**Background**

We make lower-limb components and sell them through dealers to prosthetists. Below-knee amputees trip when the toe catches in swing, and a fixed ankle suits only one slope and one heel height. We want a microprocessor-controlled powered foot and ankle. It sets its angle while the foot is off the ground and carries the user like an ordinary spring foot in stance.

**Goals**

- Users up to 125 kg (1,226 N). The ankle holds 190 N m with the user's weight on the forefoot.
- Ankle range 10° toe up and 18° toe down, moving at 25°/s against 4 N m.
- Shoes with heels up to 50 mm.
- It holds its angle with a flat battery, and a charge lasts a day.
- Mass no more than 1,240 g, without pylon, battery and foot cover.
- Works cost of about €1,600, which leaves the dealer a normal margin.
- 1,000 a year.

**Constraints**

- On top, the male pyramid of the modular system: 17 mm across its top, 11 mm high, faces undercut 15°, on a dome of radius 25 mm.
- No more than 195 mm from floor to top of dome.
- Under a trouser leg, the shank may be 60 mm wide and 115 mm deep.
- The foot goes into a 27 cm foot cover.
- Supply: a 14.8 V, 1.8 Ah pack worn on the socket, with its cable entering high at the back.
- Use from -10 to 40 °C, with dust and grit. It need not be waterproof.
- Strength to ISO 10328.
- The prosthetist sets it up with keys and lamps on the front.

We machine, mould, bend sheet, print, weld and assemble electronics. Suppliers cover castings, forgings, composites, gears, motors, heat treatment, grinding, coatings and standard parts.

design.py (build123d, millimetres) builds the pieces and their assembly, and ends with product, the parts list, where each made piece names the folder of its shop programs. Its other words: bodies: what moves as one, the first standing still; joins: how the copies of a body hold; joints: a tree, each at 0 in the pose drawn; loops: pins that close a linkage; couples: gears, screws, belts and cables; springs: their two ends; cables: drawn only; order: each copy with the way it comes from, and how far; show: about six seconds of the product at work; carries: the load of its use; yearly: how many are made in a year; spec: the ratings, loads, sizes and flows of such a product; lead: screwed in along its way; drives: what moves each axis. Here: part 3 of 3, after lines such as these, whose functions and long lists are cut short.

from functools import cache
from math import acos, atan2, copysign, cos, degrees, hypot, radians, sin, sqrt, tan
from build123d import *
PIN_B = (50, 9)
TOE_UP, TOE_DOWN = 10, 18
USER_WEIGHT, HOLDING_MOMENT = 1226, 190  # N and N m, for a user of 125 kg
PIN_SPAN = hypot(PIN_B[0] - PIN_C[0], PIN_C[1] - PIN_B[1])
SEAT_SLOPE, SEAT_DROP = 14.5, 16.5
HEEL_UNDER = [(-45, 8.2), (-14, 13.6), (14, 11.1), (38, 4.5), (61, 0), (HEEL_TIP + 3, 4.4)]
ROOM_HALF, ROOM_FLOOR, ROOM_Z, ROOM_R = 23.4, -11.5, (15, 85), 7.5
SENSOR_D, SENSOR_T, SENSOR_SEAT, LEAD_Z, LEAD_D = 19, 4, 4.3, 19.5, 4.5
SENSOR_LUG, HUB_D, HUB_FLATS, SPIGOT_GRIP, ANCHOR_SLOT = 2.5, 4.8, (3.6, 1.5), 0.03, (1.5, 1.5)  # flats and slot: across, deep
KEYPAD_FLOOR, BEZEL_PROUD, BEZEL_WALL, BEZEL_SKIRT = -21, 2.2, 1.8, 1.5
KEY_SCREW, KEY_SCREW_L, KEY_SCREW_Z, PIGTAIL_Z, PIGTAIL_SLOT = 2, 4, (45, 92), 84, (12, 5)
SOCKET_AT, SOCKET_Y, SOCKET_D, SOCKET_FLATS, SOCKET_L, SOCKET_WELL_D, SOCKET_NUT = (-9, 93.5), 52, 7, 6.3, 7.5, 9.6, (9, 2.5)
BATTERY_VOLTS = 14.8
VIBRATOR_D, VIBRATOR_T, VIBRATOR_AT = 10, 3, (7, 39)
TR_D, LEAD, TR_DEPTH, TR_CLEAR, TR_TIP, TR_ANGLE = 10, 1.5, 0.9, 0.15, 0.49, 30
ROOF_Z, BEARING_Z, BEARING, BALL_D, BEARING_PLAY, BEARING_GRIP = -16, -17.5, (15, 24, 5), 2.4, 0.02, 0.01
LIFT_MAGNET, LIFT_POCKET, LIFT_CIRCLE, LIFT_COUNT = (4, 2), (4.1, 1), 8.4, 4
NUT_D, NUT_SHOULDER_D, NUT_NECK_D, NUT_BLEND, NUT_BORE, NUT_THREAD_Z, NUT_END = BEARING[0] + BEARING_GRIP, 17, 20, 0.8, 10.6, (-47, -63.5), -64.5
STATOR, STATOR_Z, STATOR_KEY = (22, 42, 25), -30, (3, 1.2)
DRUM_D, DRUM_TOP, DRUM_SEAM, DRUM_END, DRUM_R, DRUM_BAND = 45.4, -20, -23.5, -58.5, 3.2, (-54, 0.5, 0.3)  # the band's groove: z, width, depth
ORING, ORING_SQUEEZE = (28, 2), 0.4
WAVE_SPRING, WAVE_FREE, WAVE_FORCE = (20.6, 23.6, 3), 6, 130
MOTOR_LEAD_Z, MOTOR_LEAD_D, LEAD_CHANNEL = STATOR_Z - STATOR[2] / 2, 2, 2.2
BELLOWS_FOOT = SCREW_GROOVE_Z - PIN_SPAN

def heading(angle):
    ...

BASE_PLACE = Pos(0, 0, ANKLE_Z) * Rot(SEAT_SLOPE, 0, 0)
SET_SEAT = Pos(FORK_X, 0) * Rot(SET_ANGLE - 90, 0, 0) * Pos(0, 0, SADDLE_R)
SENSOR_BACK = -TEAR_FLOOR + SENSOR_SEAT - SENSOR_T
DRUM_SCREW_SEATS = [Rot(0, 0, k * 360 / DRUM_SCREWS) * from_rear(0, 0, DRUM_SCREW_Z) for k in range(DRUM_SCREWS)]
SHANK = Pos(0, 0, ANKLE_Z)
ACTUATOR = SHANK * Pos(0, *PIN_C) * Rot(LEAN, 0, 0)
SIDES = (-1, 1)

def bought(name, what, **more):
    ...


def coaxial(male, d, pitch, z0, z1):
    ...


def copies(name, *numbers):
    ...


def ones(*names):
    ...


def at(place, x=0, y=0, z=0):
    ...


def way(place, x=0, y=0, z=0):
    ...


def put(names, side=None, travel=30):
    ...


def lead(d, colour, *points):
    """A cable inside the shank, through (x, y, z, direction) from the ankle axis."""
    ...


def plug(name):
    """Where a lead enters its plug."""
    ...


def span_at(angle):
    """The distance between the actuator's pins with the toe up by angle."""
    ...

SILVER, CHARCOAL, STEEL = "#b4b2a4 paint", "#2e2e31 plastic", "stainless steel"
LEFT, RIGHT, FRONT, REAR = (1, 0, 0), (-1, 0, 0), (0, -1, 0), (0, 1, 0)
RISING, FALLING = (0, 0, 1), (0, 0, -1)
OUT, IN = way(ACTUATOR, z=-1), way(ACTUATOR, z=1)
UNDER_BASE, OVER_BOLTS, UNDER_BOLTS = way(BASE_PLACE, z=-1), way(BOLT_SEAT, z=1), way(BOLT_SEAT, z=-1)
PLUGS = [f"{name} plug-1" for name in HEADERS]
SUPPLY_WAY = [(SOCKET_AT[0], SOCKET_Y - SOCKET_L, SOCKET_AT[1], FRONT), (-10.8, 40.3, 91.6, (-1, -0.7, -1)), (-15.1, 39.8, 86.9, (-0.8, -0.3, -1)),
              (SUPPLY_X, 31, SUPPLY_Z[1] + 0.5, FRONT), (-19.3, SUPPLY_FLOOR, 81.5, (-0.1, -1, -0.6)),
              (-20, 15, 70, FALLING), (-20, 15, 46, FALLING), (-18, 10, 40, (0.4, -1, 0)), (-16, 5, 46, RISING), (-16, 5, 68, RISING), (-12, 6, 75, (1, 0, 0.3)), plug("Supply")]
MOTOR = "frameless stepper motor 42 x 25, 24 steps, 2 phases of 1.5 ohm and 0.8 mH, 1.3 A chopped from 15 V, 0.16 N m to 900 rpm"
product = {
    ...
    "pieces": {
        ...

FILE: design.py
        **bought("Motor plug", "JST PH header and keyed plug, 4 ways, 2 A", finish="white plastic", grams=0.8),
        **bought("Keypad plug", "JST SH header and keyed plug, 7 ways, 1 A", finish="white plastic", grams=0.3),
        **bought("Sensor plug", "JST SH header and keyed plug, 3 ways, 1 A", finish="white plastic", grams=0.2),
        **bought("Vibrator plug", "JST SH header and keyed plug, 2 ways, 1 A", finish="white plastic", grams=0.2),
        **bought("Vibrator", "coin vibrator 10 x 3, 3 V 70 mA", finish=STEEL, grams=1),
        **bought("Battery socket", "keyed push-pull panel socket M7, 2 poles, 3 A", finish="chrome", grams=1.8, threads=[coaxial(True, SOCKET_D, 0.5, 0, -6)]),
        **bought("Socket nut", "slotted ring nut M7 x 0.5", finish="chrome", grams=0.5, threads=[coaxial(False, SOCKET_D, 0.5, 0, SOCKET_NUT[1])]),
        **bought("Lifting magnet", f"MAGNET {LIFT_MAGNET[0]}x{LIFT_MAGNET[1]}"),
        **bought("Breather", "felt filter plug 3.4 x 2.5", finish="grey felt", material="felt", grams=0.01),
        **bought("Ball bearing outer ring", "angular contact ball bearing 71802 AC, 15 x 24 x 5", finish="steel", grams=4.5),
        **bought("Ball bearing inner ring", "angular contact ball bearing 71802 AC, 15 x 24 x 5", finish="steel", grams=3),
        **bought("Lower bearing outer ring", "shielded deep-groove ball bearing 61802-2Z, 15 x 24 x 5", finish="steel", grams=4.5),
        **bought("Lower bearing inner ring", "shielded deep-groove ball bearing 61802-2Z, 15 x 24 x 5", finish="steel", grams=3),
        **bought("Wave spring", f"crest-to-crest wave spring for a 24 bore, stainless, {WAVE_FREE} free, {WAVE_FORCE} N at {WAVE_SPRING[2]}", finish=STEEL, grams=1.5),
        **bought("Shim", "shim ring 21 x 23.4, 0.2 to 0.4 thick", finish=STEEL, grams=0.2),
        **bought("Buffer", "rubber washer 3 x 8 x 3, NBR 70", finish="black rubber", material="rubber", grams=0.15),
        **bought("Grommet", "push-in cable grommet 2 x 4.5", finish="black rubber", material="rubber", grams=0.1),
        **bought("O-ring", f"ORING {ORING[0]}x{ORING[1]}"),
        **bought("Stator", MOTOR, finish="zinc steel", grams=135),
        **bought("Rotor magnet", MOTOR, finish="dark grey", grams=10),
    },
    "bodies": {
        "foot": ones("Upper blade", "Heel blade", "Base"),
        "shank": [*ones("Frame", "Pyramid", "Angle sensor", "Keypad bezel", "Key mat", "Badge", "Keypad board", "Control board", "Board cover", "Vibrator", "Rear cover", "Battery socket", "Socket nut"),
                  *PLUGS, *copies("Ankle bush", 1, 2), *copies("Ankle cap", 1, 2), "Actuator pin-2", *copies("Pin screw, thread lock", 3, 4), *copies("Pin cap", 3, 4), *copies("Light pipe", 1, 2, 3),
                  *copies("Keypad screw, locking patch", 1, 2), *copies("Board screw, locking patch", 1, 2, 3, 4), *copies("Cover screw, locking patch", 1, 2),
                  *ones("Pyramid screw, thread lock", "Pyramid washer"), *copies("Pyramid dowel", 1, 2), *copies("Bezel screw", 1, 2)],
        "motor": [*ones("Top unit", "Breather", "Shim", "Ball bearing outer ring", "Retainer", "Stator", "Motor cap", "Motor cover", "Grommet", "O-ring", "Lower bearing outer ring", "Wave spring"),
                  *copies("Eye bush", 3, 4), *copies("Lifting magnet", 1, 2, 3, 4), *copies("Drum screw, thread lock", 1, 2, 3)],
        "rotor": [*ones("Rotor nut", "Keeper", "Buffer", "Ball bearing inner ring", "Lower bearing inner ring", "Rotor sleeve", "Magnet spacer"), *copies("Rotor magnet", 1, 2)],
        "screw": [*ones("Lead screw", "Bellows"), *copies("Eye bush", 1, 2)],
    },
    "joins": [
        ["Toe pad-1", "Upper blade-1", "glue"], ["Stop pad-1", "Base-1", "glue"],
        # the coupling's slotted hubs spring onto their spigots
        ["Coupling anchor-1", "Ankle pin-1", "glue"], ["Coupling-1", "Coupling anchor-1", "press"], ["Coupling-1", "Sensor extension-1", "press"],
        ["Sensor extension-1", "Sensor shaft-1", "glue"], ["Angle sensor-1", "Frame-1", "glue"],
        *[[name, "Frame-1", "press"] for name in copies("Ankle bush", 1, 2) + copies("Pin cap", 3, 4)],
        *[[name, "Base-1", "press"] for name in copies("Pin cap", 1, 2)],
        # caps and vibrator stick on adhesive film, which peels for service; it also seals the keypad's rim
        *[[name, "Frame-1", "glue"] for name in copies("Ankle cap", 1, 2) + ones("Keypad bezel", "Vibrator")],
        ["Badge-1", "Keypad bezel-1", "glue"],
        *[[name, "Keypad bezel-1", "press"] for name in copies("Light pipe", 1, 2, 3)],
        *[[name, "Control board-1", "solder"] for name in PLUGS],
        *[[name, "Lead screw-1", "press"] for name in copies("Eye bush", 1, 2)],
        *[[name, "Top unit-1", "press"] for name in copies("Eye bush", 3, 4) + ones("Breather")],
        *[[name, "Frame-1", "press"] for name in copies("Pyramid dowel", 1, 2)],
        *[[name, "Top unit-1", "glue"] for name in copies("Lifting magnet", 1, 2, 3, 4)],
        *[[name, "Rotor nut-1", "press"] for name in ones("Ball bearing inner ring", "Lower bearing inner ring")],
        ["Keeper-1", "Rotor nut-1", "glue"], ["Buffer-1", "Keeper-1", "glue"], ["Rotor sleeve-1", "Rotor nut-1", "glue"],
        *[[name, "Rotor sleeve-1", "glue"] for name in copies("Rotor magnet", 1, 2) + ["Magnet spacer-1"]],
        ["Grommet-1", "Motor cover-1", "press"],
        # retaining compound fills and seals the pyramid's socket; the retainer's thread has a removable one
        ["Pyramid-1", "Frame-1", "glue"], ["Retainer-1", "Top unit-1", "glue"],
    ],
    "joints": [
        {"name": "ankle", "type": "hinge", "on": "foot", "moves": "shank", "at": at(SHANK), "axis": [1, 0, 0], "range": [-TOE_DOWN, TOE_UP]},
        {"name": "upper pin", "type": "hinge", "on": "shank", "moves": "motor", "at": at(ACTUATOR), "axis": [1, 0, 0]},
        # The ranges are the controller's. The thread guides the stroke, and the nut also drops by the lock gap onto the retainer to lock
        {"name": "stroke", "type": "slide", "on": "motor", "moves": "screw", "at": at(ACTUATOR, z=NUT_THREAD_Z[1]), "axis": OUT,
         "range": [round(span_at(-TOE_DOWN) - PIN_SPAN, 2), round(span_at(TOE_UP) - PIN_SPAN, 2)]},
        {"name": "rotor", "type": "hinge", "on": "motor", "moves": "rotor", "at": at(ACTUATOR, z=BEARING_Z - BEARING[2] / 2), "axis": IN},
    ],
    "loops": [{"between": ["screw", "foot"], "at": at(SHANK, 0, *PIN_B), "axis": [1, 0, 0]}],
    "couples": [{"follows": "rotor", "drive": "stroke", "ratio": 360 / LEAD, "between": ["Rotor nut-1", "Lead screw-1"]}],
    # the bellows is a dust boot that folds with the stroke and loads nothing
    "springs": [{"copy": "Bellows-1", "from": ["screw", at(ACTUATOR, z=BELLOWS_FOOT)], "to": ["motor", at(ACTUATOR, z=DRUM_END)]}],
    # The motor turns the nut, and reaches the ankle through screw and base; the drive is given at the ankle
    "drives": [{"joint": "ankle", "by": ["Stator-1", "Rotor magnet-1"], "rated": 4, "peak": 5.5, "speed": 25}],
    # Battery rail: 14.8 V (16.8 V full) from the 1.8 Ah pack on the socket, which has its own protection; battery socket, two supply leads,
    #   2 A fuse, series diode; 1.9 A at most. It feeds the stepper's two 45 V bridges, which set 1.3 A a phase, through the four-core motor lead.
    # Logic rail: 3.3 V, 0.2 A from the step-down converter. It feeds the controller and the accelerometer, the angle sensor (three-core
    #   lead, analogue input), the keys and lamps (seven-core ribbon), the vibrator (two-core lead, MOSFET) and the piezo beeper.
    # There is no brake coil and no stop button: nut and retainer lock by friction, and the bridges sleep unless the controller drives them.
    # The sensor is plugged in while the room is empty. The leads of supply and motor have service loops, so that they are plugged in with cover and actuator held aside.
    "cables": [
        *[lead(1.1, colour, *[(x + 0.6 * side, y, z - 0.4 * side, towards) for x, y, z, towards in SUPPLY_WAY]) for side, colour in zip(SIDES, ("red", "black"))],
        lead(MOTOR_LEAD_D, "blue", ["motor", at(ACTUATOR, 0, LEAD_CHANNEL - STATOR[1] / 2, MOTOR_LEAD_Z), way(ACTUATOR, y=-1)], (0, 13.4, 54.4, way(ACTUATOR, y=-1)), (1, 5.5, 46, FALLING),
             (9, 6.5, 37, LEFT), (17, 7, 46, RISING), (17, 7, 65, RISING), (11.5, 7, 73.5, (-1, 0, 0.7)), plug("Motor")),
        lead(1.2, "white", (SENSOR_BACK + 2, 0.7, SENSOR_D / 2 + SENSOR_LUG, RISING), (-21.3, 1.2, 17, (0.3, 0, 1)), (-13.5, 3, 23.5, (1, 0, 0.6)), plug("Sensor")),
        lead(1, "black", (ROOM_HALF - 1.5, VIBRATOR_AT[0], VIBRATOR_AT[1] - VIBRATOR_D / 2, FALLING), (15, 6, 28.5, RIGHT), plug("Vibrator")),
        lead(0.9, "grey", (0, KEYPAD_FLOOR, PIGTAIL_Z, REAR), (0, -15, 78, FALLING), (8, -13.5, 55, (1, 0, -0.5)), (18.5, -13.4, 53, LEFT),
             (21.5, -10, 53, REAR), (21.5, -1, 53, REAR), (18.8, 2, 53, RIGHT), plug("Keypad")),
    ],
    "order": [
        {"group": "rotor", "steps": [
            put("Rotor nut-1"), {"group": "keeper", "steps": [put("Keeper-1"), put("Buffer-1", OUT)]}, put("@keeper", IN), put(ones("Ball bearing inner ring", "Ball bearing outer ring"), IN),
            put("Rotor sleeve-1", OUT, 45), put("Rotor magnet-1", OUT, 45), put("Magnet spacer-1", OUT), put("Rotor magnet-2", OUT)]},
        {"group": "drum", "steps": [put("Motor cover-1"), put("Wave spring-1", IN, 50), put(ones("Lower bearing inner ring", "Lower bearing outer ring"), IN, 50),
                                    put("O-ring-1", IN, 40), put("Stator-1", IN, 40), put("Grommet-1", way(ACTUATOR, y=-1))]},
        {"group": "screw", "steps": [put("Lead screw-1"), put("Eye bush-1", RIGHT), put("Eye bush-2", LEFT)]},
        {"group": "actuator", "steps": [
            put("Top unit-1"), put("Eye bush-3", RIGHT), put("Eye bush-4", LEFT), put("Breather-1", IN), put(copies("Lifting magnet", 1, 2, 3, 4), OUT), put("Shim-1", OUT),
            put("@rotor", OUT), put("Retainer-1", OUT, 55), put("Motor cap-1", IN, 45), put("@drum", OUT, 50),
            *[put(f"Drum screw, thread lock-{k}", way(ACTUATOR * seat, z=1)) for k, seat in enumerate(DRUM_SCREW_SEATS, 1)],
            put("Bellows-1", OUT), {**put("@screw", OUT, 60), "lead": LEAD, "at": at(ACTUATOR)}]},
        {"group": "keypad", "steps": [put("Keypad bezel-1"), put("Badge-1", FRONT), put("Key mat-1", REAR), put(copies("Light pipe", 1, 2, 3), FRONT)]},
        {"group": "board", "steps": [put("Control board-1"), put(PLUGS, REAR)]},
        {"group": "base", "steps": [put("Base-1"), put("Stop pad-1", way(BASE_PLACE, z=1))]},
        {"group": "coupling", "steps": [put("Coupling anchor-1"), put("Coupling-1", RIGHT), put("Sensor extension-1", RIGHT)]},
        {"group": "cover", "steps": [put("Rear cover-1"), put("Battery socket-1", REAR), put("Socket nut-1", FRONT, 45)]},
        put("Frame-1"), put(copies("Pyramid dowel", 1, 2), RISING), put("Pyramid-1", RISING), put("Pyramid washer-1", FALLING, 110), put("Pyramid screw, thread lock-1", FALLING, 130),

        # each ankle bush is drawn home by a bolt through its bore
        {"put": ["Ankle bush-1"], "path": [[10, 0, 0], [0, 0, -30]]}, {"put": ["Ankle bush-2"], "path": [[-10, 0, 0], [0, 0, -30]]},
        put("Keypad board-1", FRONT), put(copies("Keypad screw, locking patch", 1, 2), FRONT), put("@keypad", FRONT), put(copies("Bezel screw", 1, 2), REAR, 70),
        {"put": ["Vibrator-1"], "path": [[-3, 0, 0], [0, 40, 0]]},
        put("@board", REAR, 60), put("Board cover-1", REAR, 60), put(copies("Board screw, locking patch", 1, 2, 3, 4), REAR, 60),
        put("@base", UNDER_BASE, 40), put("Ankle pin-1", LEFT, 50), put("Set screw, thread lock-1", way(BASE_PLACE * SET_SEAT, z=1)),
        put(ones("Angle sensor", "Sensor shaft"), RIGHT), put("@coupling", LEFT, 50),
        put("@actuator", (0, *heading(SEAT_SLOPE / 2)), 60), put(copies("Actuator pin", 1, 2), LEFT, 45),
        put(copies("Pin screw, thread lock", 1, 3), RIGHT), put(copies("Pin screw, thread lock", 2, 4), LEFT),
        {"put": ["@cover"], "path": [[0, 18, 0], [0, 6, 12], [0, 50, 0]]}, put(copies("Cover screw, locking patch", 1, 2), REAR, 40),
        put("Upper blade-1", UNDER_BASE), put(copies("Base washer", 1, 2), UNDER_BASE), put(copies("Base bolt, thread lock", 1, 2), UNDER_BASE),
        put("Heel blade-1", UNDER_BOLTS), put(copies("Sleeve nut", 1, 2), UNDER_BOLTS), put(copies("Blade washer", 1, 2), OVER_BOLTS), put(copies("Blade bolt, thread lock", 1, 2), OVER_BOLTS),
        put("Toe pad-1", UNDER_BOLTS),
        put([*copies("Pin cap", 1, 3), "Ankle cap-1"], RIGHT), put([*copies("Pin cap", 2, 4), "Ankle cap-2"], LEFT),
    ],
    "show": [{"move": {"ankle": angle}, "seconds": seconds} for angle, seconds in ((TOE_UP / 2, 0.5), (0, 0.5), (-TOE_DOWN / 2, 1), (-TOE_DOWN, 1), (TOE_UP, 2), (0, 1))],
    "carries": [{"on": ["Pyramid-1"], "newtons": USER_WEIGHT}],
    "spec": {"grams": 1240, "volts": BATTERY_VOLTS, "celsius": [-10, 40],
             "loads": [{"joint": "ankle", "newton_metres": HOLDING_MOMENT}, {"on": "Heel blade-1", "newtons": USER_WEIGHT, "way": [0, 0, 1], "at": [0, *HEEL_UNDER[-2]]}]},
}
